Visit note: electronics plant, machine tending

The customer wants one robot to fetch trays and housings and load test stations that stand at different heights. They need a self-driving base carrying a lift, and on the lift one six-axis arm with a two-finger gripper. Other plants have asked for the same, so plan for 100 a year.

**Work**
- Payload 3 kg. Parts are 5 to 80 mm wide. Arm reach at least 800 mm.
- The arm's shoulder must come level with every station, from 500 to 1,300 mm above the floor, and go from lowest to highest in 6 s.
- The lift should carry 40 kg in all, so that a heavier arm can follow.
- Tool face to ISO 9409-1-50-4-M6.

**Getting about**
- It passes machine gates 520 mm clear, under beams at 1,800 mm, and turns on the spot. Base no longer than 850 mm; total mass under 140 kg for their platform lift.
- Dry indoor floors, with dips and humps of 10 mm and one ramp of 1 in 12, taken with the arm folded.
- At least 1 m/s with the arm folded; stops within 1 m on the level.

**Power**
- 24 V, as their chargers are. Four hours between charges.
- It must use their docks, whose two contacts press at 53 and 85 mm above the floor.
- The battery comes out without disturbing anything mounted on top.

**People walk beside it**
- No slot beside moving lift parts may take a finger. The lift may press on a hand with 140 N at most (ISO/TS 15066).
- Without power, arm and lift stay where they are, yet can be freed by someone standing there.

**Cost:** build cost near €20,000, bought parts included.

We are an ordinary machine builder, with milling, turning, sheet-metal work, welding and assembly in house. Nearby suppliers do moulding, casting, forging, printing, thermoforming, extrusion, stamping, springs, heat treatment, coating and circuit boards.

## Design

**What tips it over**

The gate sets the width. I want 30 mm each side for steering error, so the base is 460 mm wide over its rubber corners, and 730 mm long. That is narrow under a raised arm, so I look at tipping first.

Stretched level, 3 kg at the finger pads is 1.075 m from the shoulder: 3 x 9.81 x 1.075 = 32 N m. I estimate the arm beyond the shoulder at 13.7 kg, centred 0.565 m out, which adds 76 N m. The total is 108 N m, or 11 kg m. With 123 kg for robot and load, the top of my estimate, a sideways arm moves the centre of mass 11 / 123 = 90 mm off the middle. The tipping line is about 154 mm out. At an estimated height of 620 mm, that leaves atan(64 / 620) = 5.9 degrees. It stands, but it may not swing or drive fast like that. The battery and the power units therefore go low in the base, and the arm controller limits speed and side reach. Beside people that isn't enough: at the light end, 113 kg with the load, a sideways push of (113 x 9.81 x 0.154 - 108) / 1.447 = 43 N at the raised shoulder tips it. Fold-out side supports must widen the stance before the arm reaches sideways; their length has to be worked out for the hardest push of someone walking into it, and they add mass.

Two driven wheels in the middle turn the base on the spot, with a castor near each corner. If all six wheels were fixed, a 10 mm dip could hang a driven wheel in the air. Sprung wheels would need a preload that suits only one load. I put each drive wheel and the rear castor behind it on a rocker. Its pivot is 84 mm from the axle and 195 mm from the castor's swivel, so the tyre takes about 195 / 279 = 70% of the pivot's load, whatever the robot carries. Swinging 4.5 degrees each way, the tyre follows the floor about 14 mm up and down.

The 170 mm hub motors give 6 N m each. A 1 in 12 ramp asks 123 x 9.81 / 12 x 0.085 / 2 = 4.3 N m, and the brakes hold 8.

**Getting down to 500 mm**

A two-stage scissor lift folds to about 200 mm. On a 260 mm base, with an arm 140 mm tall to its shoulder, the shoulder stops at 600 mm. That misses the lowest station. A carriage in front of a fixed column goes lower.

A motor in line under the screw would raise everything by its own 150 mm and miss again. On top it would fit under the beam, but put 1.9 kg at the highest point. It stands behind the column, in the cabinet, and a 1:1 toothed belt runs through the column's foot. The shoulder then travels from 447 to 1,447 mm.

A 20 x 10 ball screw at 1,500 rpm gives 250 mm/s. The carriage creeps at 30 mm/s in the last 100 mm at each end, so 500 to 1,300 mm takes 47 / 30 + 753 / 250 = 4.6 s plus acceleration. At the same speed, a 5 mm lead would take 7.6 s. Lifting 40 kg needs 392 x 0.01 / 2π = 0.62 N m; the motor gives 1.27. A ball screw runs back under load and a belt can break, so a second brake of 1.5 N m sits on the screw itself.

The column is a 6063 extrusion, 140 x 100 mm with its cover. Both rail seats are milled in one set-up, and one has a shoulder that aligns its rail. The milled slide reaches round both edges of the fixed cover on necks 5.5 mm thick. PVC strips narrow the slots to 7.6 mm.

**Six joints, two sizes**

A bought arm would take most of the €20,000, so we build the joints ourselves. J1 and J2 each hold about 108 N m, and J3 about 50. A 69 mm frameless motor at 14 A, through a size 25 strain wave reducer of 160:1, gives 14 x 0.08 x 160 x 0.7 = 125 N m. The brake holds 0.8 x 160 = 128 N m.

One size for all six would save drawings. But each large joint is nearly 1 kg heavier, and three of them at the wrist add about 23 N m at the shoulder, which makes 131 against 125. J4 needs about 12 N m, so J4 to J6 take a size 17 reducer of 100:1, rated 24 N m. Both sizes share one layout.

Each output runs in a crossed roller bearing, so one bearing takes the tilting moment too. Shafts are hollow. Supply, bus and brake-hold leads pass through a tube of 7 mm bore from board to board, so no cable hangs outside to catch on a machine. Motor, brake and wave generator form a cartridge that lifts out from the cap's end.

Links of 425 and 395 mm and a 102 mm wrist offset give 922 mm of reach. The upper arm is 90 mm drawn tube, bored at its ends to a 2.5 mm wall. At 108 N m the stress there is about 108,000 / (π x 43.75² x 2.5) = 7 MPa before the screw holes.

In the gripper, a stepper's lead screw pulls a crosshead that turns two slotted knuckles; inner links keep the fingers parallel. From 400 N at the nut, a finger gets about 65 N at the weakest point, before pin friction. Holding 3 kg at a friction of 0.5 takes 29 N. The screw locks itself, so a part stays gripped without power.

**What 100 a year allows**

The frame is 3 mm S235, laser-cut, folded, slotted together and welded. Two webs rise beside the battery and brace the deck fore and aft. Deck, flanks and rear are one 3 mm ABS skin, vacuum-formed with 1 degree of draft; an injection tool this size would not pay back.

Joint housings come to 300 a year of each size. Milled from solid, most of each block would become chips; a die-casting tool is too dear for 300. We sand-cast them in A356 and machine the seats. The lidar slot's front corners are printed in PA12, one of each hand per robot.

**Wiring, assembly, service**

The 24 V, 40 Ah battery feeds a 48 V converter for lift and arm. The arm's leads climb in a drag chain. A stop button makes the drivers brake at once; after 1.5 s a relay drops the drive power and all brakes close. A key at the rear frees the wheels and a selector on the cabinet frees arm or lift, both from the permanent 24 V. With a flat battery the selector alone would free nothing, so a reserve battery of 20 Wh clips onto the cabinet's rail, between the lift's driver and the safety relay. It feeds the selector and the lift's driver, and draws on its own cells only while the selector is held, so that it isn't empty before someone comes.

The frame is fitted out first, then the shell is lowered over it. The column is built aside and bolted on, then the cabinet. The arm follows from foot to wrist, and each joint is capped once its leads are plugged. The battery slides out at the rear after the switch panel and a strap come off.

**Check**

- Width 460 of 520, base length 730 of 850, height 1,580 of 1,800 mm with the arm folded and lowered: met; the side supports must fold within that width. It turns on the spot.
- Mass: estimated at 110 to 120 kg against 140, without the three additions still to come; to be weighed with them.
- Reach 922 mm against 800, payload 3 kg at 108 of 125 N m, gripper opening 90 mm and closing to under 1 mm for parts of 5 to 80: met.
- Shoulder 447 to 1,447 mm against 500 to 1,300, about 5 s against 6: met. 40 kg on the lift: met for motor and screw brake; tipping with a heavier arm has to be worked out along with the length of the side supports, then tested.
- Tool face: four M6 on a 50 mm circle, a 31.5 H7 centring bore and a 6 mm dowel hole, met. Dock strips centred at 53 and 85 mm: met.
- Speed folded: 880 deg/s at the wheels, or 15.4 rad/s x 0.085 m = 1.3 m/s against 1, met. Stopping at 1 m/s² takes 1.3² / 2 = 0.85 m, which leaves 0.15 m, or 0.12 s at full speed, for relay and driver to respond; response and grip to be tested.
- 10 mm dips and humps: the drive wheels follow them; the small castors to be tested. Ramp: drive and holding torque met; braking grip and stability to be tested.
- Four hours: 960 Wh less a tenth in reserve allows 216 W on average; to be tested.
- Battery removal: the pack, 190 x 103 mm, passes the rear opening of about 280 x 120 mm under the deck, while lift and cabinet stay on: met.
- Finger slots: 7.6 mm beside the cover, met; the drag chain runs 23 mm from the column, which takes a finger, so missed there until it has a guard. The carriage's side passes through that gap, so the chain must move outward to make room for one. The limit sensors stand 25 mm behind the carriage's side, enough by ISO 13854 not to crush a finger; but the gap takes one, so missed there too unless the customer, who has to be asked, allows it; if not, a plastic filler in front of each sensor must narrow the gap to under 8 mm. Hand force: the driver is set to 140 N over the carriage's weight; to be tested. At the bottom only 25 mm remains above the foot, so a hand there depends on that limit, and a lift freed by the selector can press with up to 392 N, so missed there. A pressure-sensitive edge under the carriage must close the lift's brakes in both cases; its force is to be tested, and that a caught hand can then be pulled out.
- Holding without power: met. Release: met, with a flat battery too. The lift's driver and the arm's brake-hold lead draw 1.2 + 1.4 = 2.6 A, or 62 W, so the reserve battery lasts 20 / 62 = 0.32 h, or 19 minutes; the lift sinks its whole metre at 14 mm/s in 71 s. The edge under the carriage must be fed from the reserve battery as well.
- Cost: not costed; before release the parts list and our own hours must be priced at 100 a year against the €20,000. Our own joints, cast housings, the formed shell and the welded frame serve it.

I accept some weak spots. With the arm out in front, the robot drives at 0.3 m/s at most, on level floors only; with it out to the side, it stands still on its supports. The controller's tipping limits must be proved on the first robot. The 50 mm castors dislike high sills. Changing a drive wheel means taking the shell off, and before it the cabinet and the column with the arm.

The side supports, the drag chain's guard and the edge under the carriage are not yet in the model that follows. Each of them protects people, so the robot can't be released until all three are built and tested, the gap at the limit sensors is allowed or filled, and arm and lift have been freed with a flat battery.

design.py (build123d, millimetres) builds the pieces and their assembly, and ends with product, the parts list, where each made piece names the folder of its shop programs. Its other words: bodies: what moves as one, the first standing still; joins: how the copies of a body hold; joints: a tree, each at 0 in the pose drawn; stops: copies that meet at the end of a range; loops: pins that close a linkage; couples: gears, screws, belts and cables; rolls: how it runs on the floor; cables: drawn only; order: each copy with the way it comes from, and how far; show: about six seconds of the product at work; along: threaded on before the wire is fixed; yearly: how many are made in a year; spec: the ratings, loads, sizes and flows of such a product; drives: what moves each axis; tools: tool points with their payload; tolerances: datums, sizes and fits that matter, by piece. Part 1 of 7:

FILE: design.py
"""Mobile manipulator: differential base, ball-screw lift, control cabinet, six-axis arm and two-finger gripper.

The robot drives toward -y. Pieces that occur once on the base, column and cabinet are drawn from the robot's datum
(the floor under the middle of the base); all others have their own origin."""

from math import acos, atan2, cos, degrees, pi, radians, sin, sqrt, tan
from types import SimpleNamespace

from build123d import *


# ---- threads (ISO metric coarse)
PITCH = {2: 0.4, 2.5: 0.45, 3: 0.5, 4: 0.7, 5: 0.8, 6: 1, 8: 1.25}
TAP_DRILL = {2: 1.6, 2.5: 2.05, 3: 2.5, 4: 3.3, 5: 4.2, 6: 5, 8: 6.8}
CLEAR = {2: 2.4, 2.5: 2.9, 3: 3.4, 4: 4.5, 5: 5.5, 6: 6.6, 8: 9}
COUNTERBORE = {2: 4.3, 2.5: 5.2, 3: 6.5, 4: 8, 5: 10, 6: 11, 8: 15}
CAP_HEAD = {2: 3.8, 2.5: 4.5, 3: 5.5, 4: 7, 5: 8.5, 6: 10, 8: 13}
BUTTON_HEAD = {3: 5.7, 4: 7.6, 5: 9.5, 6: 10.5}
CLINCH = {3: (4.2, 6.3, 1.5), 4: (5.4, 7.9, 2), 6: (8.7, 11, 4), 8: (10.5, 12.7, 5.5)}  # self-clinching nuts: hole, body, height
PILLAR = {2: (3, 3.5, 6), 3: (5.5, 5, 6), 6: (10, 10, 14)}  # standoffs: across flats, stud, inside thread
CLINCH_SHANK, LEAD_IN, DOWEL_FIT = 0.9, 0.5, 0.02  # a dowel's hole is reamed that much under on its tight side, and over on the other
DRILL_POINT = 118
UP, DOWN, RIGHT, LEFT, BACK, FRONT = (0, 0, 1), (0, 0, -1), (1, 0, 0), (-1, 0, 0), (0, 1, 0), (0, -1, 0)
SIDES = (1, -1)
ABOVE, BELOW = (Align.CENTER, Align.CENTER, Align.MIN), (Align.CENTER, Align.CENTER, Align.MAX)

# ---- base, outside
BASE_X, BASE_Y, BASE_TOP = 230, 365, 260  # half width and half length over the guards, height over the rails
BODY_X, BODY_Y, BODY_R = 225, 357, 95  # the white body
DECK_Z, DECK_LOW, DECK_T, DECK_EDGE = 248, 207, 3, 6
BODY_LOW, BODY_DRAFT = 90.5, 1  # the shell's rim dips behind skirts and guards
BODY_LEAN = tan(radians(BODY_DRAFT))
FIXTURE_YS, FIXTURE_ZS = (-110, 0, 110), (100, 130)  # behind the skirts, screws hold the shell while its flanks are routed
SIDE_BEVEL, SIDE_BEVEL_Y, SIDE_BEVEL_END = 27, 124, 152  # depth, half length at the root and at the rim
FRONT_BEVEL, FRONT_BEVEL_X, FRONT_BEVEL_END = 21, 72, 94
SKIRT_LOW, SKIRT_TOP, SKIRT_T = 30, 97, 2
SKIRT_Y = BODY_Y - BODY_R
SKIRT_HEM_X, SKIRT_TAB_X, SKIRT_SCREW_X, SKIRT_SCREW_YS = 214, 197, 206, (115, 210)  # its foot turns under the pan
HUMP_TOP, HUMP_Y, HUMP_FOOT_Y = 137, 123, 163
GUARD_X, GUARD_CUT = 128, 58  # where a guard begins on the end face; legs of its corner facet
SHELL_T, PRINT_T, SEAM = 1.5, 3, 0.5
HOOD_Z, HOOD_R = 150, 33  # floor of the lidar slot
SLOT_FOOT_Y, SLOT_TOP_Z = -160, 214  # the slot's back wall leans from its foot to the bulkhead
SLOT_END_YS, SLOT_END_R, SLOT_FACET = (-146, -139), 2.5, 9  # where the slot ends in the flank, below and above; width of the facet beside it
DOCK_WINDOW, DOCK_JAMB, DOCK_X, DOCK_LOW, DOCK_TOP, DOCK_T = 76, 12, 70, 38, 100, 10
STRIP_L, STRIP_W, STRIP_T, STRIP_ZS, STRIP_SCREW_X = 112, 20, 3, (53, 85), 40
LIGHT_Z, LIGHT_W, LIGHT_T, LIGHTS = 200, 8, 4, ((-120, -16), (-4, 96), (108, 204))
RAIL_X, RAIL_W, RAIL_FRONT, RAIL_BACK, RAIL_FLOOR, RAIL_LIP = 131, 38, -292, 256, 3, 3
RAIL_H = BASE_TOP - DECK_Z
SOUNDER_X, SOUNDER_UP, SOUNDER_D, SOUNDER_DEEP = 160, 30, 44, 8
RECESS_X, RECESS_Y, RECESS_LOW, PANEL_T = 140, 327, 120, 3  # rear switch panel, which is also the battery's door
ANTENNA_XS, ANTENNA_Z, ANTENNA_TOP = (76, 106), 212, 289
PANEL_Z, METER_X, METER_W, METER_H = 172, -64, 56, 28
PANEL_XS = {"Charging socket": 116, "Power button": 84, "Wheel release": 50, "Emergency stop": 0, "Main switch": -116}

# ---- base, inside
PAN_Z, FRAME_T, PAN_FLANGE_TOP, PAN_CORNER_X, PAN_CORNER_Y = 33, 3, BODY_LOW - SEAM, 152, 284
FLOOR_Z, PAN_X, HALVING = PAN_Z + FRAME_T, BODY_X - SHELL_T, FRAME_T + 0.3
BULKHEAD_Y, REAR_WALL_Y, BULKHEAD_FLANGE, LOAD_T, WEB_X, WEB_JOINT = 135, 97, 28, 5, 104, 80
LOAD_TOP = DECK_Z - DECK_T
LOAD_Z = LOAD_TOP - LOAD_T
BULKHEAD_BEND = LOAD_Z - 2 * FRAME_T - 2  # just under the bend of its flange
SILL_X, SILL_Y, SILL_SCREW_XS = 108, 323, (26, 91)
CASTOR_X, CASTOR_Y, CASTOR_H, CASTOR_TRAIL, CASTOR_D, CASTOR_HOLES = 162, 279, 70, 23, 50, 48
FRONT_CASTOR_X, FRONT_CASTOR_Y = 135, -288
BRIDGE_X, BRIDGE_LEG_X, BRIDGE_IN, BRIDGE_OUT, BRIDGE_Y, BRIDGE_TOP = 215, 160, 226, 342, 288, CASTOR_H + FRAME_T
WHEEL_D, WHEEL_W, WHEEL_X, AXLE_D, WELL_Y, HUB_BRAKE_D = 170, 45, 187.5, 16, 90, 80
AXLE_SHOULDER_D, AXLE_FLATS, AXLE_PITCH, AXLE_NUT, TORQUE_T, TORQUE_SCREWS = 26, 12, 1.5, (24, 8), 5, (26, 46)
# Each swing arm is a rocker between a drive wheel and the rear castor behind it; 70% of what its pivot bears goes to the tyre.
SWING_X, SWING_W, SWING_H, SWING_TAIL, PIVOT_Y, PIVOT_D, SHOE_T = 138, 32, 34, 22, 84, 10, 5
PIVOT_Z = CASTOR_H + SHOE_T
SWING, POST_Y, POST_D, POST_CAP_T = 4.5, 200, 20, 5  # degrees each way: the tyre follows the floor 14 mm above and below the line of the castors
BATTERY_X, BATTERY_FRONT, BATTERY_BACK, BATTERY_Z, BATTERY_H = 95, -130, 235, 123, 103
STRAP_Z, STRAP_W, STRAP_T, STRAP_SCREW_X, BRACKET_T, FOAM_T, FOAM_GAP = 200, 25, 5, 116, 2, 10, 7
TRAY_X, TRAY_WALL, TRAY_RAIL, TRAY_SCREW_X, TRAY_SCREW_Z = BATTERY_X + 1, 24, 24, 70, 106
LIDAR_Z, LIDAR_W, LIDAR_H, LIDAR_HOLES, STAND_X = 133, 52, 70, 38, 31
BASE_BOARD, BOARD_T, BOARD_LIFT, BRIDGE_HOLES = (104, 74), 1.6, 10, (45, 30)
RISER_X, RISER_Y, RISER_W, RISER_L = 105, 157, 12, 50  # slots for the cables into the cabinet, on both sides of the battery

# ---- lift
COLUMN_X, COLUMN_BACK, COLUMN_LIP, COLUMN_LOW, COLUMN_TOP, CAP_TOP = 70, -54, -113, 348, 1558, 1580
COVER_Y, COVER_EDGE_Y, COVER_FLAT, COVER_T, COVER_SCREW_X, COVER_SCREW_END = -154, -145, 46, 2.5, 33, 10
COLUMN_WALL, COLUMN_SKIN, GUIDE_X, GUIDE_Y = 5, 8, 40, -70
PORT_XS, PORT_Y = (-58, -19, 19, 58), -64  # screw ports of the extrusion
FOOT_X, FOOT_FRONT, FOOT_LOW, FOOT_BEVEL, FOOT_COVER_T = 104, -163, 265, 20, 3
TUNNEL_X, TUNNEL_TOP, SOLE_X, SOLE_FRONT, SOLE_BACK = 72, 310, 98, -154, 75
LIFT_Z, LIFT_RANGE = 1277, (-830, 170)  # height of J1 as drawn; 1000 mm of stroke, which ends 25 above the collar
PLATE_X, PLATE_Z, PLATE_Y, PLATE_T = 87, 74, -167, 10
CHEEK_IN, CHEEK_BACK, SLIDE_FRONT, SLIDE_X = 71.5, -128, -141, 62
NECK_T, STRIP_PLAY = 5.5, 0.8  # the slide's necks are thin, so that the slots beside the cover stay under 8 wide and keep a finger out
NECK_Y = SLIDE_FRONT + NECK_T
PLATE_SCREW_X, PLATE_SCREW_ZS = 79, (-67, -50, 0, 50, 67)
GUIDE_W, GUIDE_H, GUIDE_PITCH, GUIDE_L, BLOCK_H, BLOCK_L, BLOCK_ZS = 20, 17.5, 60, 1180, 30, 77.5, (43, -35)  # size 20 profile rail
SCREW_Y, SCREW_D, SCREW_LEAD, JOURNAL_D, NUT_D, NUT_PCD = -118, 20, 10, 15, 36, 47
THRUST_TOP, THRUST_D, THRUST_W, HEAD_LOW, HEAD_T = 342, 35, 11, 1540, 10
PULLEY_TEETH, BELT_PITCH, BELT_LENGTH, BELT_W, PULLEY_Z = 24, 5, 350, 15, 272  # HTD 5M
MOTOR_Y = SCREW_Y + (BELT_LENGTH - PULLEY_TEETH * BELT_PITCH) / 2
MOTOR_Z, MOTOR_W, MOTOR_L, MOTOR_PCD, MOTOR_PILOT, MOTOR_SHAFT = 310, 60, 150, 70, 50, 14  # 60 mm servo flange
MOUNT_X, BELT_WAY_X, BELT_WAY_TOP = 50, 32, MOTOR_Z - 9
MOUNT_SLOT, SCREW_END_D, NUT_SPACER, KEY_Z, KEY_L, KEYS = 11, 12, 10, 10, 16, {12: 4, 14: 5}  # DIN 6885 keys by shaft
LIFT_BRAKE_D, LIFT_BRAKE_T, LIFT_BRAKE_Z, LIFT_BRAKE_PCD, LIFT_BRAKE_FLATS = 56, 16, 1556, 49, 10.5
GUIDE_SHOULDER, COLUMN_PIN, COLUMN_PIN_Y = 3, (5, 16), -62
CHAIN_X, CHAIN_W, CHAIN_T, CHAIN_R, CHAIN_Y, CHAIN_PITCH = 118, 50, 20, 25, -112, 22
CHAIN_LOOP_Z, CHAIN_LOW, CHAIN_END_L, CHAIN_BRACKET_T, HANGER_LOW, HANGER_TOP, HANGER_STEP = 1341, 346, 24, 3, 1242, 1282, 16
CHAIN_END = CHAIN_LOOP_Z - LIFT_RANGE[1] // 2 - CHAIN_END_L  # the loop rises half as far as the carriage
OVERRUN, LOWER_BUFFER, UPPER_BUFFER = 2, 20, 15  # the sensors trip 2 past each end, the buffers stand 4 to 5 past it
MAGNET_D, MAGNET_T, MAGNET_WALL, SENSOR_LEAD = 6, 3, 1.5, 7.5  # the magnet trips a sensor 7.5 before it passes that sensor's middle
UPPER_SENSOR = (54, 72, 1429)  # stand-out, length, height
MAGNET_Z = UPPER_SENSOR[2] - SENSOR_LEAD - OVERRUN - LIFT_RANGE[1] - LIFT_Z
LOWER_SENSOR = (14, 30, LIFT_Z + LIFT_RANGE[0] + MAGNET_Z - OVERRUN - SENSOR_LEAD)
SENSOR_W, FINGER_GAP = 14, 25  # both stand a finger's room (ISO 13854) behind the slide's cheek, and are slim, so that the magnet passes within their range

# ---- cabinet
CABINET_X, CABINET_BACK, CABINET_TOP, CABINET_R, CABINET_T = 158, 186, 1065, 30, 1.5
SLOPE_Y, SLOPE_Z, SLOPE_R = 52, 848, 40
BUTTON_Y, BUTTON_ZS, BUTTON_HOLE = 50, (944, 897), 22.3
TOP_BUTTONS = {"Emergency stop": (-105, -6), "Arm release": (-55, -6)}  # on the cabinet's top, behind the column
HATCH_X, HATCH_LAP, REAR_HATCH, SLOPE_HATCH = 105, 15, (555, 480), 170
BACKPLATE_Y, BACKPLATE_X, BACKPLATE_ZS = -38, 102, (490, 1030)
DIN_Z, CONTROLLER_Z, COMPUTER_Z = 575, 722, 950
DIN_UNITS = {"Lift driver": (-68, 45, 140, 130), "Safety relay": (4, 45, 100, 110), "Ethernet switch": (68, 28, 110, 75), "Reserve battery": (-32, 22.5, 120, 130)}  # x, width, height, depth

# ---- arm
SHOULDER, UPPER_ARM, FOREARM, WRIST, FLANGE = 140, 425, 395, 102, 100
UPPER_ARM_RISE, FOREARM_RISE = 14.2, 14.8  # degrees above level, as drawn
ARM_FOOT_D, ARM_FOOT_RIM, ARM_FOOT_CONE, ARM_FOOT_PCD = 128, 12, 60, 110
SCALLOP_D, SCALLOP_FLARE = 16, 20
ARM_FOOT_PIN, ARM_SOCKET, ARM_SOCKET_Z = (6, 16), (52, 16, 18), 25
ELBOW_SHOULDER, SLEEVE_L, TUBE_SCREWS = 64, 20, 8
TUBE_WALL, SEAT_WALL, SEAT_PLAY = 3, 2.5, 0.12  # the ends of the tubes are bored for the sleeves
SOCKET_SCREWS, RUNNING_GAP, STUB_BLEND = 8, 0.5, 2.5
BARREL_WALL, SPIGOT_WALL, SPIGOT_PIN_ANGLES = 2.5, 9, (90, 270)
ROLLER_Z, ROLLER_W, HUB_TOP, CUP_Z, CUP_BOSS_T, CUP_PIN, REAR_PLATE_T = 5, 10, 12, 17.5, 4, 3, 4
WIRE_TUBE_D, WIRE_TUBE_Z, SHAFT_BORE, CAM_BORE, CAM_HUB, BRAKE_BORE, BRAKE_FLATS = 10, 4, 12, 15, 7, 16, 14.6
WIRE_TUBE_BORE, WIRE_TUBE_GROUND = 7, WIRE_TUBE_D - 0.01
CAM_SEAT = CAM_BORE + 0.04  # a drive fit in the wave generator's H7 bore, which carries the torque of motor and brake
ROTOR_BEARING, SHIM_T = (17, 26, 5), 0.3  # 6803
SHAFT_SEAL, TUBE_SEAL, TUBE_BUSH_L = (17, 23, 3), (WIRE_TUBE_GROUND, CAM_BORE, 3), 6
WIRE_BUSH = (WIRE_TUBE_BORE, 12, 12)  # keeps the twisting leads off the metal at the output
CLAMP_GAP = 0.25  # under a bearing's cover, so that its screws clamp the ring
BRAKE_D, BRAKE_T, BRAKE_FOOT, PILLAR_PCD, PILLAR_L, JOINT_BOARD_D = 46, 10, 1.5, 54, 15, 72
EAR_ANGLES, TIE_ANGLES, PILLAR_ANGLES, LEAD_ANGLES, CABLE_WAY = (90, 180, 270), (33.75, 123.75, 213.75, 303.75), (60, 180, 300), (90, 330), 12
MOTOR_RING, OUTPUT_RING, READER_GAP = (32, 44.5, 2), (18, 29, 1.5), 1.3  # nonius rings; their faces run 0.4 from the readers, which are 0.9 high
MOTOR_HUB_M, OUTPUT_HUB_M, HUB_PITCH, RELIEF, SPANNER_PIN = 14, 9, 0.5, (0.35, 1.5), 1.5  # the rings' hubs screw onto rotor shaft and wire tube
HUB_NOSE, HUB_PILOT, HUB_WEB = 5.5, (14.4, 2), 1.5
RIM_NOTCH_R, CLAMP_Y, CLAMP_W, CLAMP_SCREW_X, CLAMP_EAR, SPACER = 32, -10, 5.5, 7, 1.5, (4.35, 2.5, 3)  # the board's ways for leads, and its lead clamp
WIRE_D, WIRE_PITCH, SWITCH_PITCH, SWITCH_Y, HEAT_PAD = 2, 2.2, 5.75, 11.25, (34, 7.5, 6.5)  # the arm's leads; the row of the bridge's six switches
MOTOR_READER_R, OUTPUT_READER_R = 18.37, 11.24  # midway between the two tracks of each ring
RING_T, RING_W, CAP_LIP, CAP_RECESS, GASKET_T, GASKET_GAP = 4, 7.5, 1, 1.8, 1, 0.85


def joint_size(**sizes):
    """One size of joint. z runs from the seam at the output toward the cap; the side port looks along +x."""
    s = SimpleNamespace(**sizes)
    s.r = s.d / 2
    s.bore = s.d - 2 * BARREL_WALL
    s.spline_z = CUP_Z + s.cup_l
    s.plate_z = s.spline_z + s.spline_w
    s.bearing_z = s.plate_z + s.floor + 0.5 - ROTOR_BEARING[2]
    s.seal_z = s.bearing_z - 1 - SHAFT_SEAL[2]
    s.hub_z = s.seal_z - 0.6
    s.cam_z = s.hub_z - CAM_HUB
    s.stack_z = s.plate_z + s.floor + 0.5 + s.winding
    s.rear_z = s.stack_z + s.stack + s.winding + 0.5
    s.brake_z = s.rear_z + REAR_PLATE_T
    s.encoder_z = s.brake_z + BRAKE_T + 0.5
    s.board_z = s.brake_z + BRAKE_FOOT + PILLAR_L
    s.end = s.length - RING_T - 1
    s.ring_r = s.r - 4.4
    s.ear_r = (s.stator + s.bore) / 4
    s.groove_r = s.stator / 2 + 1.5
    s.sleeve_d = s.d - 2 * SEAT_WALL - SEAT_PLAY
    return s


# Sizes after "port" are those of the spigots and of the catalogue parts inside
LARGE = joint_size(name="Large", d=90, length=114, axis_z=61, port=56, socket=81, deep=11, socket_m=4, pin=(5, 12), web=9,
                   retainer=86, retainer_pcd=78, retainer_screws=12, roller=(45, 70, 56), seal=(50, 58), teeth_d=63.5, cup_l=24, boss=40, boss_bore=20, boss_pcd=30, boss_screws=8, boss_m=6, boss_pin_pcd=34,
                   spline=85, spline_w=10, spline_pcd=75, spline_holes=16, spline_m=4, spline_screw=20, tie_pcd=75, tie_screw=55, floor=2.5, nose=30,
                   stator=69, stack=18, gap_d=51, rotor_bore=40, winding=5, ratio=160, rated=125, peak=185)
SMALL = joint_size(name="Small", d=80, length=103, axis_z=54, port=48, socket=71, deep=8.5, socket_m=3, pin=(4, 8), web=6.5,
                   retainer=72, retainer_pcd=63, retainer_screws=6, roller=(30, 55, 42.1), seal=(35, 42), teeth_d=43.2, cup_l=20, boss=27.2, boss_bore=13, boss_pcd=19, boss_screws=6, boss_m=4, boss_pin_pcd=21,
                   spline=60, spline_w=6.5, spline_pcd=54, spline_holes=12, spline_m=3, spline_screw=14, tie_pcd=68, tie_screw=35, floor=5, nose=27,
                   stator=60, stack=10, gap_d=43, rotor_bore=33, winding=4.5, ratio=100, rated=24, peak=54)
ELBOW_R = LARGE.port
TOOL_L, TOOL_PCD, TOOL_PILOT, TOOL_RECESS, TOOL_PIN, TOOL_SOCKET_Z = FLANGE - SMALL.axis_z, 50, 31.5, 6, 6, 28  # ISO 9409-1-50-4-M6
TOOL_WALL_Z, TOOL_WAY, TOOL_BOARD_D, TOOL_BOARD_SCREW_X = TOOL_L - 11, 26, 50, 19

# ---- gripper: z along the tool from the flange, the fingers open along x
GRIP_D, GRIP_BORE, GRIP_L, GRIP_FLOOR, PALM_D, PALM_Z, PALM_SPIGOT = 68, 61, 54, 6, 70, 66, 8
COLLAR_D, COLLAR_T, ADAPTER_TOP = 75, 2, 9.5
PALM_X, PALM_Y, PALM_TIP, LINK_OUT, LINK_IN = 32, 21, 109, 12, 8
KNUCKLE_PIVOT, LINK_PIVOT, LINK_L, OPEN_ANGLE, SHUT_ANGLE = (24, 84), (10, 102), 50, 52, -6
TAIL_REACH, PIN_D, PIN_PLAY, PIN_PRESS, LEAD_NUT_D = 15.5, 3, 0.05, 0.02, 10
FINGER_TIP, GRIP_STROKE, PAD_T, PAD_L, FINGER_W = 168, 90, 2, 26, 18
KNUCKLE_W, KNUCKLE_HUB_R, LINK_T, LINK_WAIST, SIDE_PLAY = 8, 13, 8, 7.5, 0.1
LINK_NECK, LINK_CROTCH, LINK_EARS = 15, 18, 35  # from the inner link's pivot to its waist, to the root of its fork, and to its ears
SHOULDER_SCREW, SHOULDER_HEAD, SHOULDER_THREAD = (4, 5), (7, 3), (3, 6)  # the fingers' pivots, each as diameter and length
TOE_IN = 0.5  # degrees, taken up by the play of the pins under load
STEPPER_W, STEPPER_L, STEPPER_HOLES, GRIP_SCREW_D, GRIP_LEAD = 42.3, 50, 31, 6, 1  # NEMA 17 with its encoder and driver
TAIL_SWING = (OPEN_ANGLE - SHUT_ANGLE) / 2
CROSSHEAD_TRAVEL = 2 * TAIL_REACH * tan(radians(TAIL_SWING))
CROSSHEAD_Z = KNUCKLE_PIVOT[1] + CROSSHEAD_TRAVEL / 2


# ======================================================================== sketches and features
def polar(r, angle):
    return r * cos(radians(angle)), r * sin(radians(angle))


def outline(plane, *points):
    """A closed sketch through points (u, v), or (u, v, radius) for a rounded corner."""
    corners = []
    for k, point in enumerate(points):
        here = Vector(point[:2])
        if len(point) == 2 or not point[2]:
            corners.append([here])
            continue
        a, b = ((Vector(points[j % len(points)][:2]) - here).normalized() for j in (k - 1, k + 1))
        half, r = acos(a.dot(b)) / 2, point[2]
        corners.append([here + a * (r / tan(half)), here + (a + b).normalized() * (r / sin(half) - r), here + b * (r / tan(half))])
    with BuildSketch(plane) as sketch:
        with BuildLine():
            for corner, following in zip(corners, corners[1:] + corners[:1]):
                if len(corner) == 3:
                    ThreePointArc(*corner)
                if (corner[-1] - following[0]).length > 1e-6:
                    Line(corner[-1], following[0])
        make_face()
    return sketch.sketch


def mirrored(*points):
    """The right half of an outline, followed by its left half."""
    return [*points, *((-p[0], *p[1:]) for p in reversed(points))]


def profile(*points):
    """Half section of a turned piece through points (r, z), or (r, z, chamfer)."""
    corners = []
    for k, point in enumerate(points):
        here = Vector(point[:2])
        if len(point) == 2:
            corners.append(point)
        else:
            corners += [tuple(here + (Vector(points[j % len(points)][:2]) - here).normalized() * point[2])[:2] for j in (k - 1, k + 1)]
    return outline(Plane.XZ, *corners)


def folded(plane, t, *points):
    """Section of bent sheet that lies left of the line through the points; a third number is the bend's inside radius."""
    near, far = [], []
    for k, point in enumerate(points):
        here = Vector(point[:2])
        ways = [(Vector(points[j + 1][:2]) - Vector(points[j][:2])).normalized() for j in (k - 1, k) if 0 <= j < len(points) - 1]
        a, b = (Vector(-w.Y, w.X) for w in (ways[0], ways[-1]))
        across = here + (a + b) * (t / (1 + a.dot(b)))
        r = (point[2] if len(point) > 2 else t) if len(ways) == 2 else 0
        left = ways[0].cross(ways[-1]).Z > 0
        near.append((here.X, here.Y, r and r + t * left))
        far.append((across.X, across.Y, r and r + t * (not left)))
    return outline(plane, *near, *reversed(far))


def sweep_between(sketch, way, start, end, mode=Mode.ADD):
    """Extrudes a sketch that lies in a main plane from start to end along way."""
    extrude(Pos(Vector(way) * start) * sketch, amount=end - start, dir=way, mode=mode)


def block(xs, ys, zs, mode=Mode.ADD):
    with Locations((sum(xs) / 2, sum(ys) / 2, sum(zs) / 2)):
        Box(*(abs(b - a) for a, b in (xs, ys, zs)), mode=mode)


def rod(d, low, high, mode=Mode.ADD):
    with Locations((0, 0, low)):
        Cylinder(d / 2, high - low, align=ABOVE, mode=mode)


def window(plane, u, v, w, h, r):
    return outline(plane, *((u + i * w / 2, v + j * h / 2, r) for i, j in ((1, 1), (-1, 1), (-1, -1), (1, -1))))


def spots(way, *points):
    """Places for screws and their holes; way points out of the face."""
    return [Location(Plane(p, z_dir=way)) for p in points]


def circle_spots(way, pcd, z, angles):
    return spots(way, *((*polar(pcd / 2, a), z) for a in angles))


def radial_spots(r, z, angles):
    return [Location(Plane((*polar(r, a), z), x_dir=UP, z_dir=(*polar(1, a), 0))) for a in angles]


def evenly(n, first=0):
    return [first + 360 * k / n for k in range(n)]


def sunk(places, depth):
    return [p * Pos(0, 0, -depth) for p in places]


def drilled(places, d, depth, lead=0.0):
    with Locations(*sunk(places, -lead)):
        Cylinder(d / 2, depth + lead, align=BELOW, mode=Mode.SUBTRACT)


def tapped(places, m, depth):
    """A blind thread, with the tap drill three pitches deeper."""
    drilled(places, m, depth)
    drilled(places, TAP_DRILL[m], depth + 3 * PITCH[m])


def countersunk(places, m, depth, swell=0.0):
    """For ISO 10642; the cone runs on by swell where the face isn't flat."""
    drilled(places, CLEAR[m], depth)
    with Locations(*sunk(places, -swell)):
        Cone(m / 2, 1.12 * m + swell, 0.62 * m + swell, align=BELOW, mode=Mode.SUBTRACT)


def counterbored(places, m, sink, depth):
    drilled(places, CLEAR[m], depth)
    drilled(places, COUNTERBORE[m], sink)


def pointed(places, d, depth):
    """A blind hole that ends in the drill's point."""
    drilled(places, d, depth)
    with Locations(*sunk(places, depth)):
        Cone(0, d / 2, d / 2 / tan(radians(DRILL_POINT / 2)), align=BELOW, mode=Mode.SUBTRACT)


def dowel_holes(places, dowel, tight, hole=drilled):
    """For dowels (d, length) that lie half in each piece."""
    hole(places, dowel[0] + (-DOWEL_FIT if tight else DOWEL_FIT), dowel[1] / 2 + 1.5)


def nut_holes(places, m, depth):
    drilled(places, CLINCH[m][0], depth)


def facing(a, b, c, toward):
    """The plane through three points, looking toward a fourth."""
    normal = (Vector(b) - Vector(a)).cross(Vector(c) - Vector(a))
    return Plane(a, z_dir=normal if normal.dot(Vector(toward) - Vector(a)) > 0 else -normal)


def wedge_of(planes, inset):
    """All that lies in front of the planes, each set back by inset."""
    with BuildPart() as wedge:
        with Locations(planes[0].origin):
            Box(700, 700, 200)
        for plane in planes:
            split(bisect_by=plane.offset(-inset), keep=Keep.TOP)
    return wedge.part


# ======================================================================== standard parts
def make_screw(size):
    """ISO 4762 cap, ISO 7380 button and ISO 10642 countersunk screws, and ISO 4026 set screws."""
    kind, thread = size.split(" M")
    m, length = (float(v) for v in thread.split("x"))
    shank = [(m / 2, -length, 0.1 * m), (0, -length)]
    if kind == "ISO4762":
        top, head = m, [(CAP_HEAD[m] / 2, m, 0.1 * m), (CAP_HEAD[m] / 2, 0), (m / 2, 0)]
    elif kind == "ISO7380":
        top, r = 0.55 * m, BUTTON_HEAD[m] / 2
        head = [(0.45 * r, top), (0.75 * r, 0.72 * top), (r, 0.15 * top), (r, 0), (m / 2, 0)]
    else:
        top, head = 0, [(1.12 * m, 0), (m / 2, -0.62 * m)] if kind == "ISO10642" else [(m / 2, 0)]
    with BuildPart() as screw:
        revolve(profile((0, top), *head, *shank), Axis.Z)
        with BuildSketch(Plane.XY.offset(top)):
            RegularPolygon({"ISO4762": 0.39, "ISO4026": 0.25}.get(kind, 0.31) * m, 6, major_radius=False)
        extrude(amount=-0.4 * m, mode=Mode.SUBTRACT)
    return screw.part


def make_tapping_screw():
    with BuildPart() as screw:
        revolve(profile((0, 2.4), (2.75, 2.4, 0.9), (2.75, 0), (1.45, 0), (1.45, -7.2), (0.3, -9.5), (0, -9.5)), Axis.Z)
    return screw.part


def make_ring(bore, d, width):
    """Plain rings; lip seals are drawn as the room that they take"""
    with BuildPart() as ring:
        rod(d, 0, width)
        Hole(bore / 2)
    return ring.part


def make_inner_ring(bore, d, width):
    return make_ring(bore, bore + 0.32 * (d - bore), width)


def make_outer_ring(bore, d, width):
    inside = (bore + 0.32 * (d - bore)) / 2 + 0.2
    with BuildPart() as ring:
        revolve(profile((inside, 0), (d / 2, 0, 0.3), (d / 2, width, 0.3), (inside, width)), Axis.Z)
    return ring.part


def make_dowel(d, length):
    with BuildPart() as pin:
        revolve(profile((0, 0), (d / 2, 0, 0.1 * d), (d / 2, length, 0.1 * d), (0, length)), Axis.Z)
    return pin.part


def make_nut(d, flats, height):
    with BuildPart() as nut:
        with BuildSketch():
            RegularPolygon(flats / 2, 6, major_radius=False)
            Circle(d / 2, mode=Mode.SUBTRACT)
        extrude(amount=height)
    return nut.part


def make_clinch_nut(m):
    """Its body stands on z = 0, and its shank lies in the sheet."""
    hole, body, height = CLINCH[m]
    with BuildPart() as nut:
        rod(body, 0, height)
        rod(hole, -CLINCH_SHANK, 0)
        Hole(m / 2)
    return nut.part


def make_flanged_sleeve(length):
    """Lets an M4 screw clamp through rubber; the flange bears on z = 0."""
    with BuildPart() as sleeve:
        revolve(profile((2.15, -length), (CLEAR[5] / 2, -length), (CLEAR[5] / 2, 0), (5.4, 0), (5.4, SLEEVE_FLANGE), (2.15, SLEEVE_FLANGE)), Axis.Z)
    return sleeve.part


def make_magnet():
    with BuildPart() as magnet:
        revolve(profile((0, 0), (MAGNET_D / 2, 0, 0.2), (MAGNET_D / 2, MAGNET_T, 0.2), (0, MAGNET_T)), Axis.Z)
    return magnet.part


def make_pillar(length, m=3):
    """Male and female hexagon standoff; it bears on z = 0."""
    with BuildPart() as pillar:
        with BuildSketch():
            RegularPolygon(PILLAR[m][0] / 2, 6, major_radius=False)
        extrude(amount=length)
        rod(m, -PILLAR[m][1], 0)
        rod(m, length - PILLAR[m][2], length, Mode.SUBTRACT)
    return pillar.part


def make_snap_bush(hole, bore, lip, t, bead):
    """Lines a cable hole in a wall t thick; its lip bears on z = 0, and a bead catches behind the wall."""
    with BuildPart() as bush:
        revolve(profile((bore / 2, -t - bead), (hole / 2 - 0.2, -t - bead), (hole / 2 + 0.3, -t), (hole / 2, -t), (hole / 2, 0), (lip / 2, 0), (lip / 2, 0.8), (bore / 2, 0.8, 0.3)), Axis.Z)
    return bush.part


def make_flanged_unit(w, h, deep):
    """An electronic unit in a finned case, with a screw hole in each of its two flanges; it lies on z = 0."""
    with BuildPart() as unit:
        Box(w, h, 2, align=ABOVE)
        Box(w - 24, h, deep, align=ABOVE)
        with Locations((0, 0, deep)):
            with GridLocations(10, 0, int((w - 30) // 10), 1):
                Box(5, h, 4, align=BELOW, mode=Mode.SUBTRACT)
        drilled(flange_spots(w), CLEAR[4], 2)
    return unit.part


def flange_spots(w):
    return spots(UP, *((i * (w / 2 - 6), 0, 2) for i in SIDES))


# ======================================================================== base: frame
GUARD_Z = (SKIRT_LOW + SKIRT_TOP) / 2
SKIRT_SPOTS = spots(DOWN, *((i * SKIRT_SCREW_X, j * y, PAN_Z - SKIRT_T) for i in SIDES for j in SIDES for y in SKIRT_SCREW_YS))
GUARD_SIDE_Y, GUARD_END_X, GUARD_SINK, SLEEVE_FLANGE = 273, 141, 3, 0.8
GUARD_SIDE_SPOTS = [spots((i, 0, 0), (i * BASE_X, j * GUARD_SIDE_Y, GUARD_Z))[0] for i in SIDES for j in SIDES]
GUARD_END_SPOTS = [spots((0, j, 0), (i * GUARD_END_X, j * BASE_Y, GUARD_Z))[0] for i in SIDES for j in SIDES]
PIVOT_SPOTS = spots(DOWN, *((i * SWING_X + j * 14, PIVOT_Y, PAN_Z) for i in SIDES for j in SIDES))
POST_SPOTS = spots(DOWN, *((i * SWING_X, POST_Y, PAN_Z) for i in SIDES))
REAR_WALL_AT = Pos(0, REAR_WALL_Y + BULKHEAD_Y)
STRAP_AT = Location(Plane((0, BATTERY_BACK, STRAP_Z), x_dir=RIGHT, z_dir=BACK))
STRAP_SPOTS = spots(UP, *((i * STRAP_SCREW_X, 0, STRAP_T) for i in SIDES))
STRAP_PILLAR_L = BATTERY_BACK - REAR_WALL_Y - FRAME_T
STRAP_PILLAR_SPOTS = [STRAP_AT * p for p in sunk(STRAP_SPOTS, STRAP_T + STRAP_PILLAR_L)]
TRAY_SPOTS = spots(BACK, *((i * TRAY_SCREW_X, SILL_Y + FRAME_T, TRAY_SCREW_Z) for i in SIDES))
SILL_SPOTS = spots(UP, *((i * x, RECESS_Y + 15, RECESS_LOW + PANEL_T) for i in SIDES for x in SILL_SCREW_XS))
KEY_SPOTS = spots(UP, *((i * LIDAR_HOLES / 2, j * LIDAR_HOLES / 2 - BRIDGE_Y, BRIDGE_TOP) for i in SIDES for j in SIDES))
LOAD_SPOTS = spots(UP, *((x, y + 19, LOAD_TOP) for x in (-165, -60, 60, 165) for y in (REAR_WALL_Y, -BULKHEAD_Y)))
DECK_SPOTS = spots(UP, *((i * x, y, DECK_Z) for i in SIDES for x, y in ((150, -341), (211, -232), (211, 232))))
RAIL_YS = (-270, -160, -30, 90, 234)
RAIL_SPOTS = spots(UP, *((i * RAIL_X, y, DECK_Z + RAIL_FLOOR) for i in SIDES for y in RAIL_YS))
SOLE_SPOTS = spots(UP, *((i * 80, y, FOOT_LOW) for i in SIDES for y in (-30, 55)))
PANEL_SPOTS = spots(UP, *((x, RECESS_Y - 15, DECK_Z) for x in (-100, 0, 100)))
LIP_Z = 225
NOSE_SPOTS = spots(FRONT, *((i * 115, -BULKHEAD_Y - SHELL_T, LIP_Z) for i in SIDES))
CORNER_SPOTS = spots(FRONT, *((i * SOUNDER_X, -BULKHEAD_Y - PRINT_T, LIP_Z) for i in SIDES))
DOCK_FACE = -BRIDGE_OUT - DOCK_T
DOCK_SPOTS = spots(FRONT, *((i * 63, DOCK_FACE, STRIP_ZS[0]) for i in SIDES))
WHEEL_DRIVER, CONVERTER, CONTACTOR, PRECHARGE, FUSE_BLOCK, BRANCH_FUSES = (150, 97, 31), (170, 120, 60), (76, 46, 58), (70, 40, 30), (110, 50, 36), (90, 50, 34)
FLOOR_UNITS = [("Converter", CONVERTER, 0, -68), ("Wheel driver", WHEEL_DRIVER, 0, 44), ("Precharge", PRECHARGE, 55, 131), ("Contactor", CONTACTOR, -68, 222), ("Contactor", CONTACTOR, -68, 292),
               ("Fuse block", FUSE_BLOCK, 50, 292), ("Branch fuses", BRANCH_FUSES, -62, 150)]
POWER_SPOTS = [Pos(x, y, FLOOR_Z) * p for _, unit, x, y in FLOOR_UNITS for p in flange_spots(unit[0])]
BRIDGE_SPOTS = spots(UP, *((i * BRIDGE_HOLES[0], j * BRIDGE_HOLES[1], BRIDGE_TOP) for i in SIDES for j in SIDES))
BOARD_X, BOARD_Y = 45, 193
BOARD_SPOTS = [Pos(BOARD_X, BOARD_Y, FLOOR_Z - BRIDGE_TOP) * p for p in BRIDGE_SPOTS]
CASTOR_SPOTS = spots(DOWN, *((i * CASTOR_HOLES / 2, j * CASTOR_HOLES / 2, -2) for i in SIDES for j in SIDES))
FRONT_CASTOR_SPOTS = [Pos(i * FRONT_CASTOR_X, FRONT_CASTOR_Y, CASTOR_H) * p for i in SIDES for p in CASTOR_SPOTS]


def make_floor_pan():
    bend, front, swivel = 2 * FRAME_T, -BODY_Y + SHELL_T, 2 * CASTOR_TRAIL + CASTOR_D + 3
    with BuildPart() as pan:
        sweep_between(outline(Plane.XY, *mirrored((DOCK_WINDOW, front + bend + 2), (DOCK_WINDOW, front + bend), (PAN_CORNER_X, front + bend), (PAN_X - bend, -PAN_CORNER_Y),
                                                  (PAN_X - bend, PAN_CORNER_Y), (PAN_CORNER_X, BODY_Y - bend))), UP, PAN_Z, FLOOR_Z)
        sweep_between(folded(Plane.XZ, FRAME_T, (-PAN_X, PAN_FLANGE_TOP), (-PAN_X, PAN_Z), (PAN_X, PAN_Z), (PAN_X, PAN_FLANGE_TOP)), BACK, -PAN_CORNER_Y, PAN_CORNER_Y)
        sweep_between(folded(Plane.YZ, FRAME_T, (0, PAN_Z), (BODY_Y, PAN_Z), (BODY_Y, PAN_FLANGE_TOP)), RIGHT, -PAN_CORNER_X, PAN_CORNER_X)
        for i in SIDES:
            sweep_between(folded(Plane.YZ, FRAME_T, (front, PAN_FLANGE_TOP), (front, PAN_Z), (0, PAN_Z)), (i, 0, 0), DOCK_WINDOW, PAN_CORNER_X)
            block((i * (WHEEL_X - WHEEL_W / 2 - 2), i * BODY_X), (-WELL_Y, WELL_Y), (0, PAN_FLANGE_TOP), Mode.SUBTRACT)  # the well is open to the side, where the wheel comes off
        drilled(spots(UP, *((i * FRONT_CASTOR_X, FRONT_CASTOR_Y, FLOOR_Z) for i in SIDES)), swivel, FRAME_T)
        with BuildSketch(Plane.XY.offset(PAN_Z)):  # the rear castors move with the rockers
            with Locations(*((i * CASTOR_X, CASTOR_Y) for i in SIDES)):
                SlotCenterToCenter(9, swivel, rotation=90)
        extrude(amount=FRAME_T, mode=Mode.SUBTRACT)
        with Locations(*(Pos(i * CASTOR_X, CASTOR_Y, PAN_Z) * Rot(0, 0, 90 - 45 * i) * Pos(30, 0) for i in SIDES)):
            Box(40, 60, FRAME_T, align=ABOVE, mode=Mode.SUBTRACT)  # their holes run out at the corners
        drilled(PIVOT_SPOTS + POST_SPOTS, CLEAR[6], FRAME_T)
        drilled(KEY_SPOTS, 7, BRIDGE_TOP)  # for the key to the lidar's screws
        drilled(BOARD_SPOTS, 3, FRAME_T)
        nut_holes(POWER_SPOTS + SKIRT_SPOTS, 4, 2 * FRAME_T)
        nut_holes(GUARD_SIDE_SPOTS + GUARD_END_SPOTS, 4, 14)
    return pan.part


def make_bulkhead():
    """Drawn as the front one."""
    with BuildPart() as wall:
        sweep_between(folded(Plane.YZ, FRAME_T, (BULKHEAD_FLANGE - BULKHEAD_Y, LOAD_Z), (-BULKHEAD_Y, LOAD_Z), (-BULKHEAD_Y, FLOOR_Z)), RIGHT, -180, 180)
        edge = PAN_X - FRAME_T - 0.5
        sweep_between(outline(Plane.XZ, *mirrored((edge - 6, FLOOR_Z), (edge, FLOOR_Z + 6), (edge, SKIRT_TOP), (edge - 1, 180), (205, 195), (195, BULKHEAD_BEND))), BACK, -BULKHEAD_Y, FRAME_T - BULKHEAD_Y)
        for x, z, w, h, r in ((0, 80, 140, 50, 8), (0, BATTERY_Z + BATTERY_H / 2, 2 * (TRAY_X + BRACKET_T) + 1, BATTERY_H + 2 * BRACKET_T, 3), (155, 116, 86, 132, 10), (-155, 116, 86, 132, 10)):  # ways for cables, battery and rockers
            sweep_between(window(Plane.XZ, x, z, w, h, r), BACK, -BULKHEAD_Y, FRAME_T - BULKHEAD_Y, Mode.SUBTRACT)
        for i in SIDES:  # halved over the webs
            block((i * WEB_X - HALVING / 2, i * WEB_X + HALVING / 2), (-BULKHEAD_Y, FRAME_T - BULKHEAD_Y), (FLOOR_Z, WEB_JOINT), Mode.SUBTRACT)
        nut_holes(LOAD_SPOTS[1::2], 6, LOAD_T + FRAME_T)
        nut_holes([REAR_WALL_AT.inverse() * p for p in STRAP_PILLAR_SPOTS], 6, FRAME_T)
        nut_holes(NOSE_SPOTS + CORNER_SPOTS, 4, 8)
    return wall.part


def make_frame_web():
    """Ties the castor bridge to both bulkheads. Between them it rises beside the battery to their tops, and braces the deck fore and aft."""
    end, front, rear = REAR_WALL_Y + 16, FRAME_T / 2 - BULKHEAD_Y, REAR_WALL_Y + FRAME_T / 2
    with BuildPart() as web:
        sweep_between(outline(Plane.YZ, (-BRIDGE_IN, FLOOR_Z), (end, FLOOR_Z), (end, BATTERY_Z, 6), (rear, BATTERY_Z), (rear, BULKHEAD_BEND), (front, BULKHEAD_BEND), (front, BATTERY_Z),
                              (front - 14, BATTERY_Z, 6), (-BRIDGE_IN, BRIDGE_TOP - 2 * FRAME_T)), RIGHT, -FRAME_T / 2, FRAME_T / 2)
        for y in (front, rear):
            block((-FRAME_T, FRAME_T), (y - HALVING / 2, y + HALVING / 2), (WEB_JOINT, LOAD_Z), Mode.SUBTRACT)
        for y in (-76, 8):  # air; the axle's nut and the motor's cable
            sweep_between(window(Plane.YZ, y, WHEEL_D / 2, 54, 48, 16), RIGHT, -FRAME_T, FRAME_T, Mode.SUBTRACT)
    return web.part


def make_rear_sill():
    """Stands on the pan against its rear wall, and holds the end of the battery's tray and the switch panel's lip."""
    back, relief = BODY_Y - FRAME_T, 2 * FRAME_T + 1
    with BuildPart() as sill:
        sweep_between(folded(Plane.XY, FRAME_T, (-SILL_X, back), (-SILL_X, SILL_Y), (SILL_X, SILL_Y), (SILL_X, back)), UP, FLOOR_Z, RECESS_LOW - relief)
        sweep_between(folded(Plane.YZ, FRAME_T, (back, RECESS_LOW), (SILL_Y, RECESS_LOW), (SILL_Y, FLOOR_Z)), RIGHT, relief - SILL_X, SILL_X - relief)
        sweep_between(outline(Plane.YZ, (back - 5, FLOOR_Z), (back, FLOOR_Z), (back, FLOOR_Z + 5)), RIGHT, -SILL_X, SILL_X, Mode.SUBTRACT)  # clear of the pan's bend
        block((-SILL_X, SILL_X), (back - 1.5, back), (PAN_FLANGE_TOP, RECESS_LOW), Mode.SUBTRACT)  # and of the shell
        drilled(TRAY_SPOTS, CLEAR[4], FRAME_T)
        nut_holes(SILL_SPOTS, 4, PANEL_T + FRAME_T)
    return sill.part


def make_castor_bridge():
    """Carries the front castors, the lidar and the dock's contacts."""
    edge, clip = BRIDGE_OUT - 2 * FRAME_T - 2, BRIDGE_X - BRIDGE_LEG_X - 12
    with BuildPart() as bridge:
        sweep_between(folded(Plane.YZ, FRAME_T, (-BRIDGE_IN, FLOOR_Z), (-BRIDGE_IN, BRIDGE_TOP), (-BRIDGE_OUT, BRIDGE_TOP), (-BRIDGE_OUT, FLOOR_Z)), RIGHT, -BRIDGE_X, BRIDGE_X)
        corner = (BRIDGE_LEG_X, BRIDGE_OUT), (BRIDGE_LEG_X, edge), (BRIDGE_X - clip, edge), (BRIDGE_X, edge - clip), (BRIDGE_X, BRIDGE_OUT)
        for i in SIDES:  # clear of the guards
            sweep_between(outline(Plane.XY, *((i * x, -y) for x, y in corner)), UP, FLOOR_Z, BRIDGE_TOP, Mode.SUBTRACT)
        nut_holes(FRONT_CASTOR_SPOTS, 6, 6)
        nut_holes(DOCK_SPOTS, 4, DOCK_T + FRAME_T)
        drilled([Pos(0, -BRIDGE_Y) * p for p in BRIDGE_SPOTS], 3, FRAME_T)
        drilled(KEY_SPOTS, 7, FRAME_T)
        drilled(spots(BACK, *((i * STRIP_SCREW_X, -BRIDGE_IN, STRIP_ZS[0] - 1) for i in SIDES)), 14, BRIDGE_OUT - BRIDGE_IN)  # for the contact's screws and lead
    return bridge.part


def make_load_plate():
    x, y, r = BODY_X - 9, BODY_Y - 9, BODY_R - 9
    side, front, waist = BODY_X - SIDE_BEVEL - 10, BODY_Y - FRONT_BEVEL - 10, x - 5  # the light bars pass the waist as the shell comes down
    with BuildPart() as plate:
        sweep_between(outline(Plane.XY, *mirrored((FRONT_BEVEL_X + 8, -front), (FRONT_BEVEL_END + 16, -y), (x, -y, r), (x, -SIDE_BEVEL_END - 16), (side, -SIDE_BEVEL_Y - 8), (side, SIDE_BEVEL_Y + 8),
                                                  (waist, SIDE_BEVEL_END + 16), (waist, LIGHTS[-1][1] + 12), (x, LIGHTS[-1][1] + 17), (x, y, r))), UP, LOAD_Z, LOAD_TOP)
        block((-RECESS_X - 2, RECESS_X + 2), (RECESS_Y - 2, BODY_Y), (LOAD_Z, LOAD_TOP), Mode.SUBTRACT)
        for u, v, w, h in ((0, -245, 200, 120), (0, 211, 226, 162), *((i * 175, j * 220, 44, 130) for i in SIDES for j in SIDES)):
            sweep_between(window(Plane.XY, u, v, w, h, 8), UP, LOAD_Z, LOAD_TOP, Mode.SUBTRACT)
        countersunk(LOAD_SPOTS, 6, LOAD_T)
        drilled(PANEL_SPOTS, CLEAR[4], DECK_T + LOAD_T)
        for places, m in ((DECK_SPOTS, 3), (RAIL_SPOTS, 4)):
            drilled(places, m, 30)
        nut_holes(SOLE_SPOTS, 8, 30)
    return plate.part


# ======================================================================== base: running gear
AXLE_Z, TAIL_Y = WHEEL_D / 2 - PIVOT_Z, CASTOR_Y - PIVOT_Y
TORQUE_SPOTS = spots(UP, *((x, 0, TORQUE_T) for x in TORQUE_SCREWS))
AXLE_END = SWING_X - SWING_W / 2 - TORQUE_T - AXLE_NUT[1] - 2
SHOE_SPOTS = spots(DOWN, *((i * 8, TAIL_Y - 44, -SHOE_T) for i in SIDES))

TAIL_SPOTS = spots(DOWN, *((0, TAIL_Y + j * CASTOR_HOLES / 2, -SHOE_T) for j in SIDES))
PIVOT_GAP, PIVOT_W, PIVOT_H = SWING_W + 2.2, 50, PIVOT_Z - FLOOR_Z


def make_swing_arm():
    """Origin on the pivot, in the middle of the arm; the axle lies toward -y and the castor toward +y."""
    low, high, nose, end = AXLE_Z - SWING_H / 2, AXLE_Z + SWING_H / 2, -PIVOT_Y - SWING_H / 2, TAIL_Y + 32
    with BuildPart() as arm:
        sweep_between(outline(Plane.YZ, (nose, low, 12), (25 - PIVOT_Y, low, 30), (-16, -14, 20), (16, -14, 20), (80, 0, 30), (end, 0), (end, SWING_TAIL, 3), (-20, SWING_TAIL, 30), (25 - PIVOT_Y, high, 20), (nose, high, 8)),
                      RIGHT, -SWING_W / 2, SWING_W / 2)
        for y, z, d in ((0, 0, PIVOT_D + 2), (-PIVOT_Y, AXLE_Z, AXLE_D)):
            drilled(spots(RIGHT, (SWING_W / 2, y, z)), d, SWING_W)
            with Locations(*(spots((i, 0, 0), (i * SWING_W / 2, y, z))[0] for i in SIDES)):
                Cone(d / 2, d / 2 + LEAD_IN, LEAD_IN, align=BELOW, mode=Mode.SUBTRACT)
        for i in SIDES:  # for the torque plate, on whichever side is the inner one
            places = spots((i, 0, 0), *((i * SWING_W / 2, y - PIVOT_Y, AXLE_Z) for y in TORQUE_SCREWS))
            drilled(places, 6, 13)
            drilled(places, TAP_DRILL[6], SWING_W)
        tapped(sunk(SHOE_SPOTS + TAIL_SPOTS, SHOE_T), 6, 13)
        with BuildSketch():
            with Locations((0, POST_Y - PIVOT_Y)):
                SlotOverall(16, 12, rotation=90)
        extrude(amount=SWING_TAIL, mode=Mode.SUBTRACT)
    return arm.part


def make_torque_plate():
    """Keys the axle's two flats to the swing arm, and is the washer of its nut. Origin on the axle; x runs toward the pivot."""
    end = TORQUE_SCREWS[-1] + 11
    with BuildPart() as plate:
        extrude(outline(Plane.XY, (-15, -15, 12), (18, -15, 40), (end, -10, 8), (end, 10, 8), (18, 15, 40), (-15, 15, 12)), amount=TORQUE_T, dir=UP)
        with BuildSketch():
            Circle(AXLE_D / 2 + 0.2)
            Rectangle(2 * AXLE_D, AXLE_FLATS + 0.2, mode=Mode.INTERSECT)
        extrude(amount=TORQUE_T, mode=Mode.SUBTRACT)
        countersunk(TORQUE_SPOTS, 6, TORQUE_T)
    return plate.part


def make_castor_shoe():
    """Under the right arm's tail, about the arm's origin; turned over, it fits the left. The castor's inner screws pass through it into the arm."""
    with BuildPart() as shoe:
        sweep_between(outline(Plane.XY, (-SWING_W / 2, TAIL_Y - 54, 3), (SWING_W / 2, TAIL_Y - 54, 3), (CASTOR_HOLES + 9, TAIL_Y - 32, 6), (CASTOR_HOLES + 9, TAIL_Y + 32, 8), (-SWING_W / 2, TAIL_Y + 32, 3)), UP, -SHOE_T, 0)
        drilled(SHOE_SPOTS + TAIL_SPOTS, CLEAR[6], SHOE_T)
        drilled([Pos(CASTOR_HOLES, 0) * p for p in TAIL_SPOTS], 6, SHOE_T)
    return shoe.part


def make_pivot_block():
    """It stands against the rear bulkhead."""
    half = REAR_WALL_Y - PIVOT_Y - 1
    with BuildPart() as fork:
        sweep_between(outline(Plane.YZ, (-half, 0), (half, 0, 3), (half, PIVOT_H + half, 11), (-half, PIVOT_H + half, 11)), RIGHT, -PIVOT_W / 2, PIVOT_W / 2)
        block((-PIVOT_GAP / 2, PIVOT_GAP / 2), (-half, half), (PIVOT_H - 17, PIVOT_H + half), Mode.SUBTRACT)
        drilled(spots(RIGHT, (PIVOT_W / 2, 0, PIVOT_H)), PIVOT_D - 0.03, PIVOT_W)
        tapped([Pos(-SWING_X, -PIVOT_Y, -PAN_Z) * p for p in PIVOT_SPOTS[:2]], 6, 15)
    return fork.part


def make_pivot_bush():
    with BuildPart() as bush:
        revolve(profile((PIVOT_D / 2 + 0.03, 1), (9, 1), (9, 0), (PIVOT_D / 2 + 1.01, 0), (PIVOT_D / 2 + 1.01, -11, 0.3), (PIVOT_D / 2 + 0.03, -11)), Axis.Z)
    return bush.part


TAIL_RISE = (POST_Y - PIVOT_Y + POST_D / 2 - LEAD_IN) * tan(radians(SWING))  # at the far edge of the stop post
POST_TOP = PIVOT_Z + TAIL_RISE + SWING_TAIL / cos(radians(SWING))


def make_stop_post():
    """Its shoulder and its cap end the rocker's swing."""
    stop, top = PIVOT_Z - TAIL_RISE - FLOOR_Z, POST_TOP - FLOOR_Z
    with BuildPart() as post:
        revolve(profile((0, 0), (POST_D / 2, 0, LEAD_IN), (POST_D / 2, stop, LEAD_IN), (5, stop), (5, top, LEAD_IN), (0, top)), Axis.Z)
        tapped(spots(DOWN, (0, 0, 0)) + spots(UP, (0, 0, top)), 6, 15)
    return post.part


def make_stop_cap():
    with BuildPart() as cap:
        revolve(profile((CLEAR[6] / 2, 0), (POST_D / 2, 0, LEAD_IN), (POST_D / 2, POST_CAP_T, LEAD_IN), (CLEAR[6] / 2, POST_CAP_T)), Axis.Z)
    return cap.part


def make_hub_stator():
    """Axle, stator and brake of the hub motor; z points out of the robot from the wheel's middle. A nut draws the axle's shoulder against the swing arm."""
    end, seat, r, shoulder = AXLE_END - WHEEL_X, SWING_X + SWING_W / 2 - WHEEL_X, AXLE_D / 2 - 0.01, AXLE_SHOULDER_D / 2
    with BuildPart() as stator:
        revolve(profile((3.5, end), (r, end, LEAD_IN), (r, seat), (shoulder, seat), (shoulder, seat + 1), (HUB_BRAKE_D / 2, seat + 1, 1),
                        (HUB_BRAKE_D / 2, -WHEEL_W / 2 - 0.5), (10, -WHEEL_W / 2 - 0.5), (10, -14), (57, -14), (57, 14), (10, 14), (10, 19), (0, 19), (0, -10), (3.5, -10)), Axis.Z)
        for j in SIDES:
            block((-r, r), (j * AXLE_FLATS / 2, j * AXLE_D), (end, seat - SWING_W + 1), Mode.SUBTRACT)
    return stator.part


def make_hub_rotor():
    w = WHEEL_W / 2
    with BuildPart() as rotor:
        revolve(profile((10.1, -w), (70, -w, 1), (70, w, 1), (0, w), (0, 19.2), (10.1, 19.2), (10.1, 14.2), (57.5, 14.2), (57.5, -14.2), (10.1, -14.2)), Axis.Z)
    return rotor.part


def make_tyre():
    w = WHEEL_W / 2 - 1
    with BuildPart() as tyre:
        revolve(outline(Plane.XZ, (70, -w), (WHEEL_D / 2, -w, 8), (WHEEL_D / 2, w, 8), (70, w)), Axis.Z)
    return tyre.part


def make_castor_plate():
    with BuildPart() as plate:
        sweep_between(window(Plane.XY, 0, 0, 60, 60, 5), UP, -2, 0)
        revolve(profile((0, -2), (20, -2), (20, -6), (5, -6), (5, -10.2), (9, -10.2), (9, -12), (0, -12)), Axis.Z)
        drilled(CASTOR_SPOTS, 6.2, 2)
    return plate.part
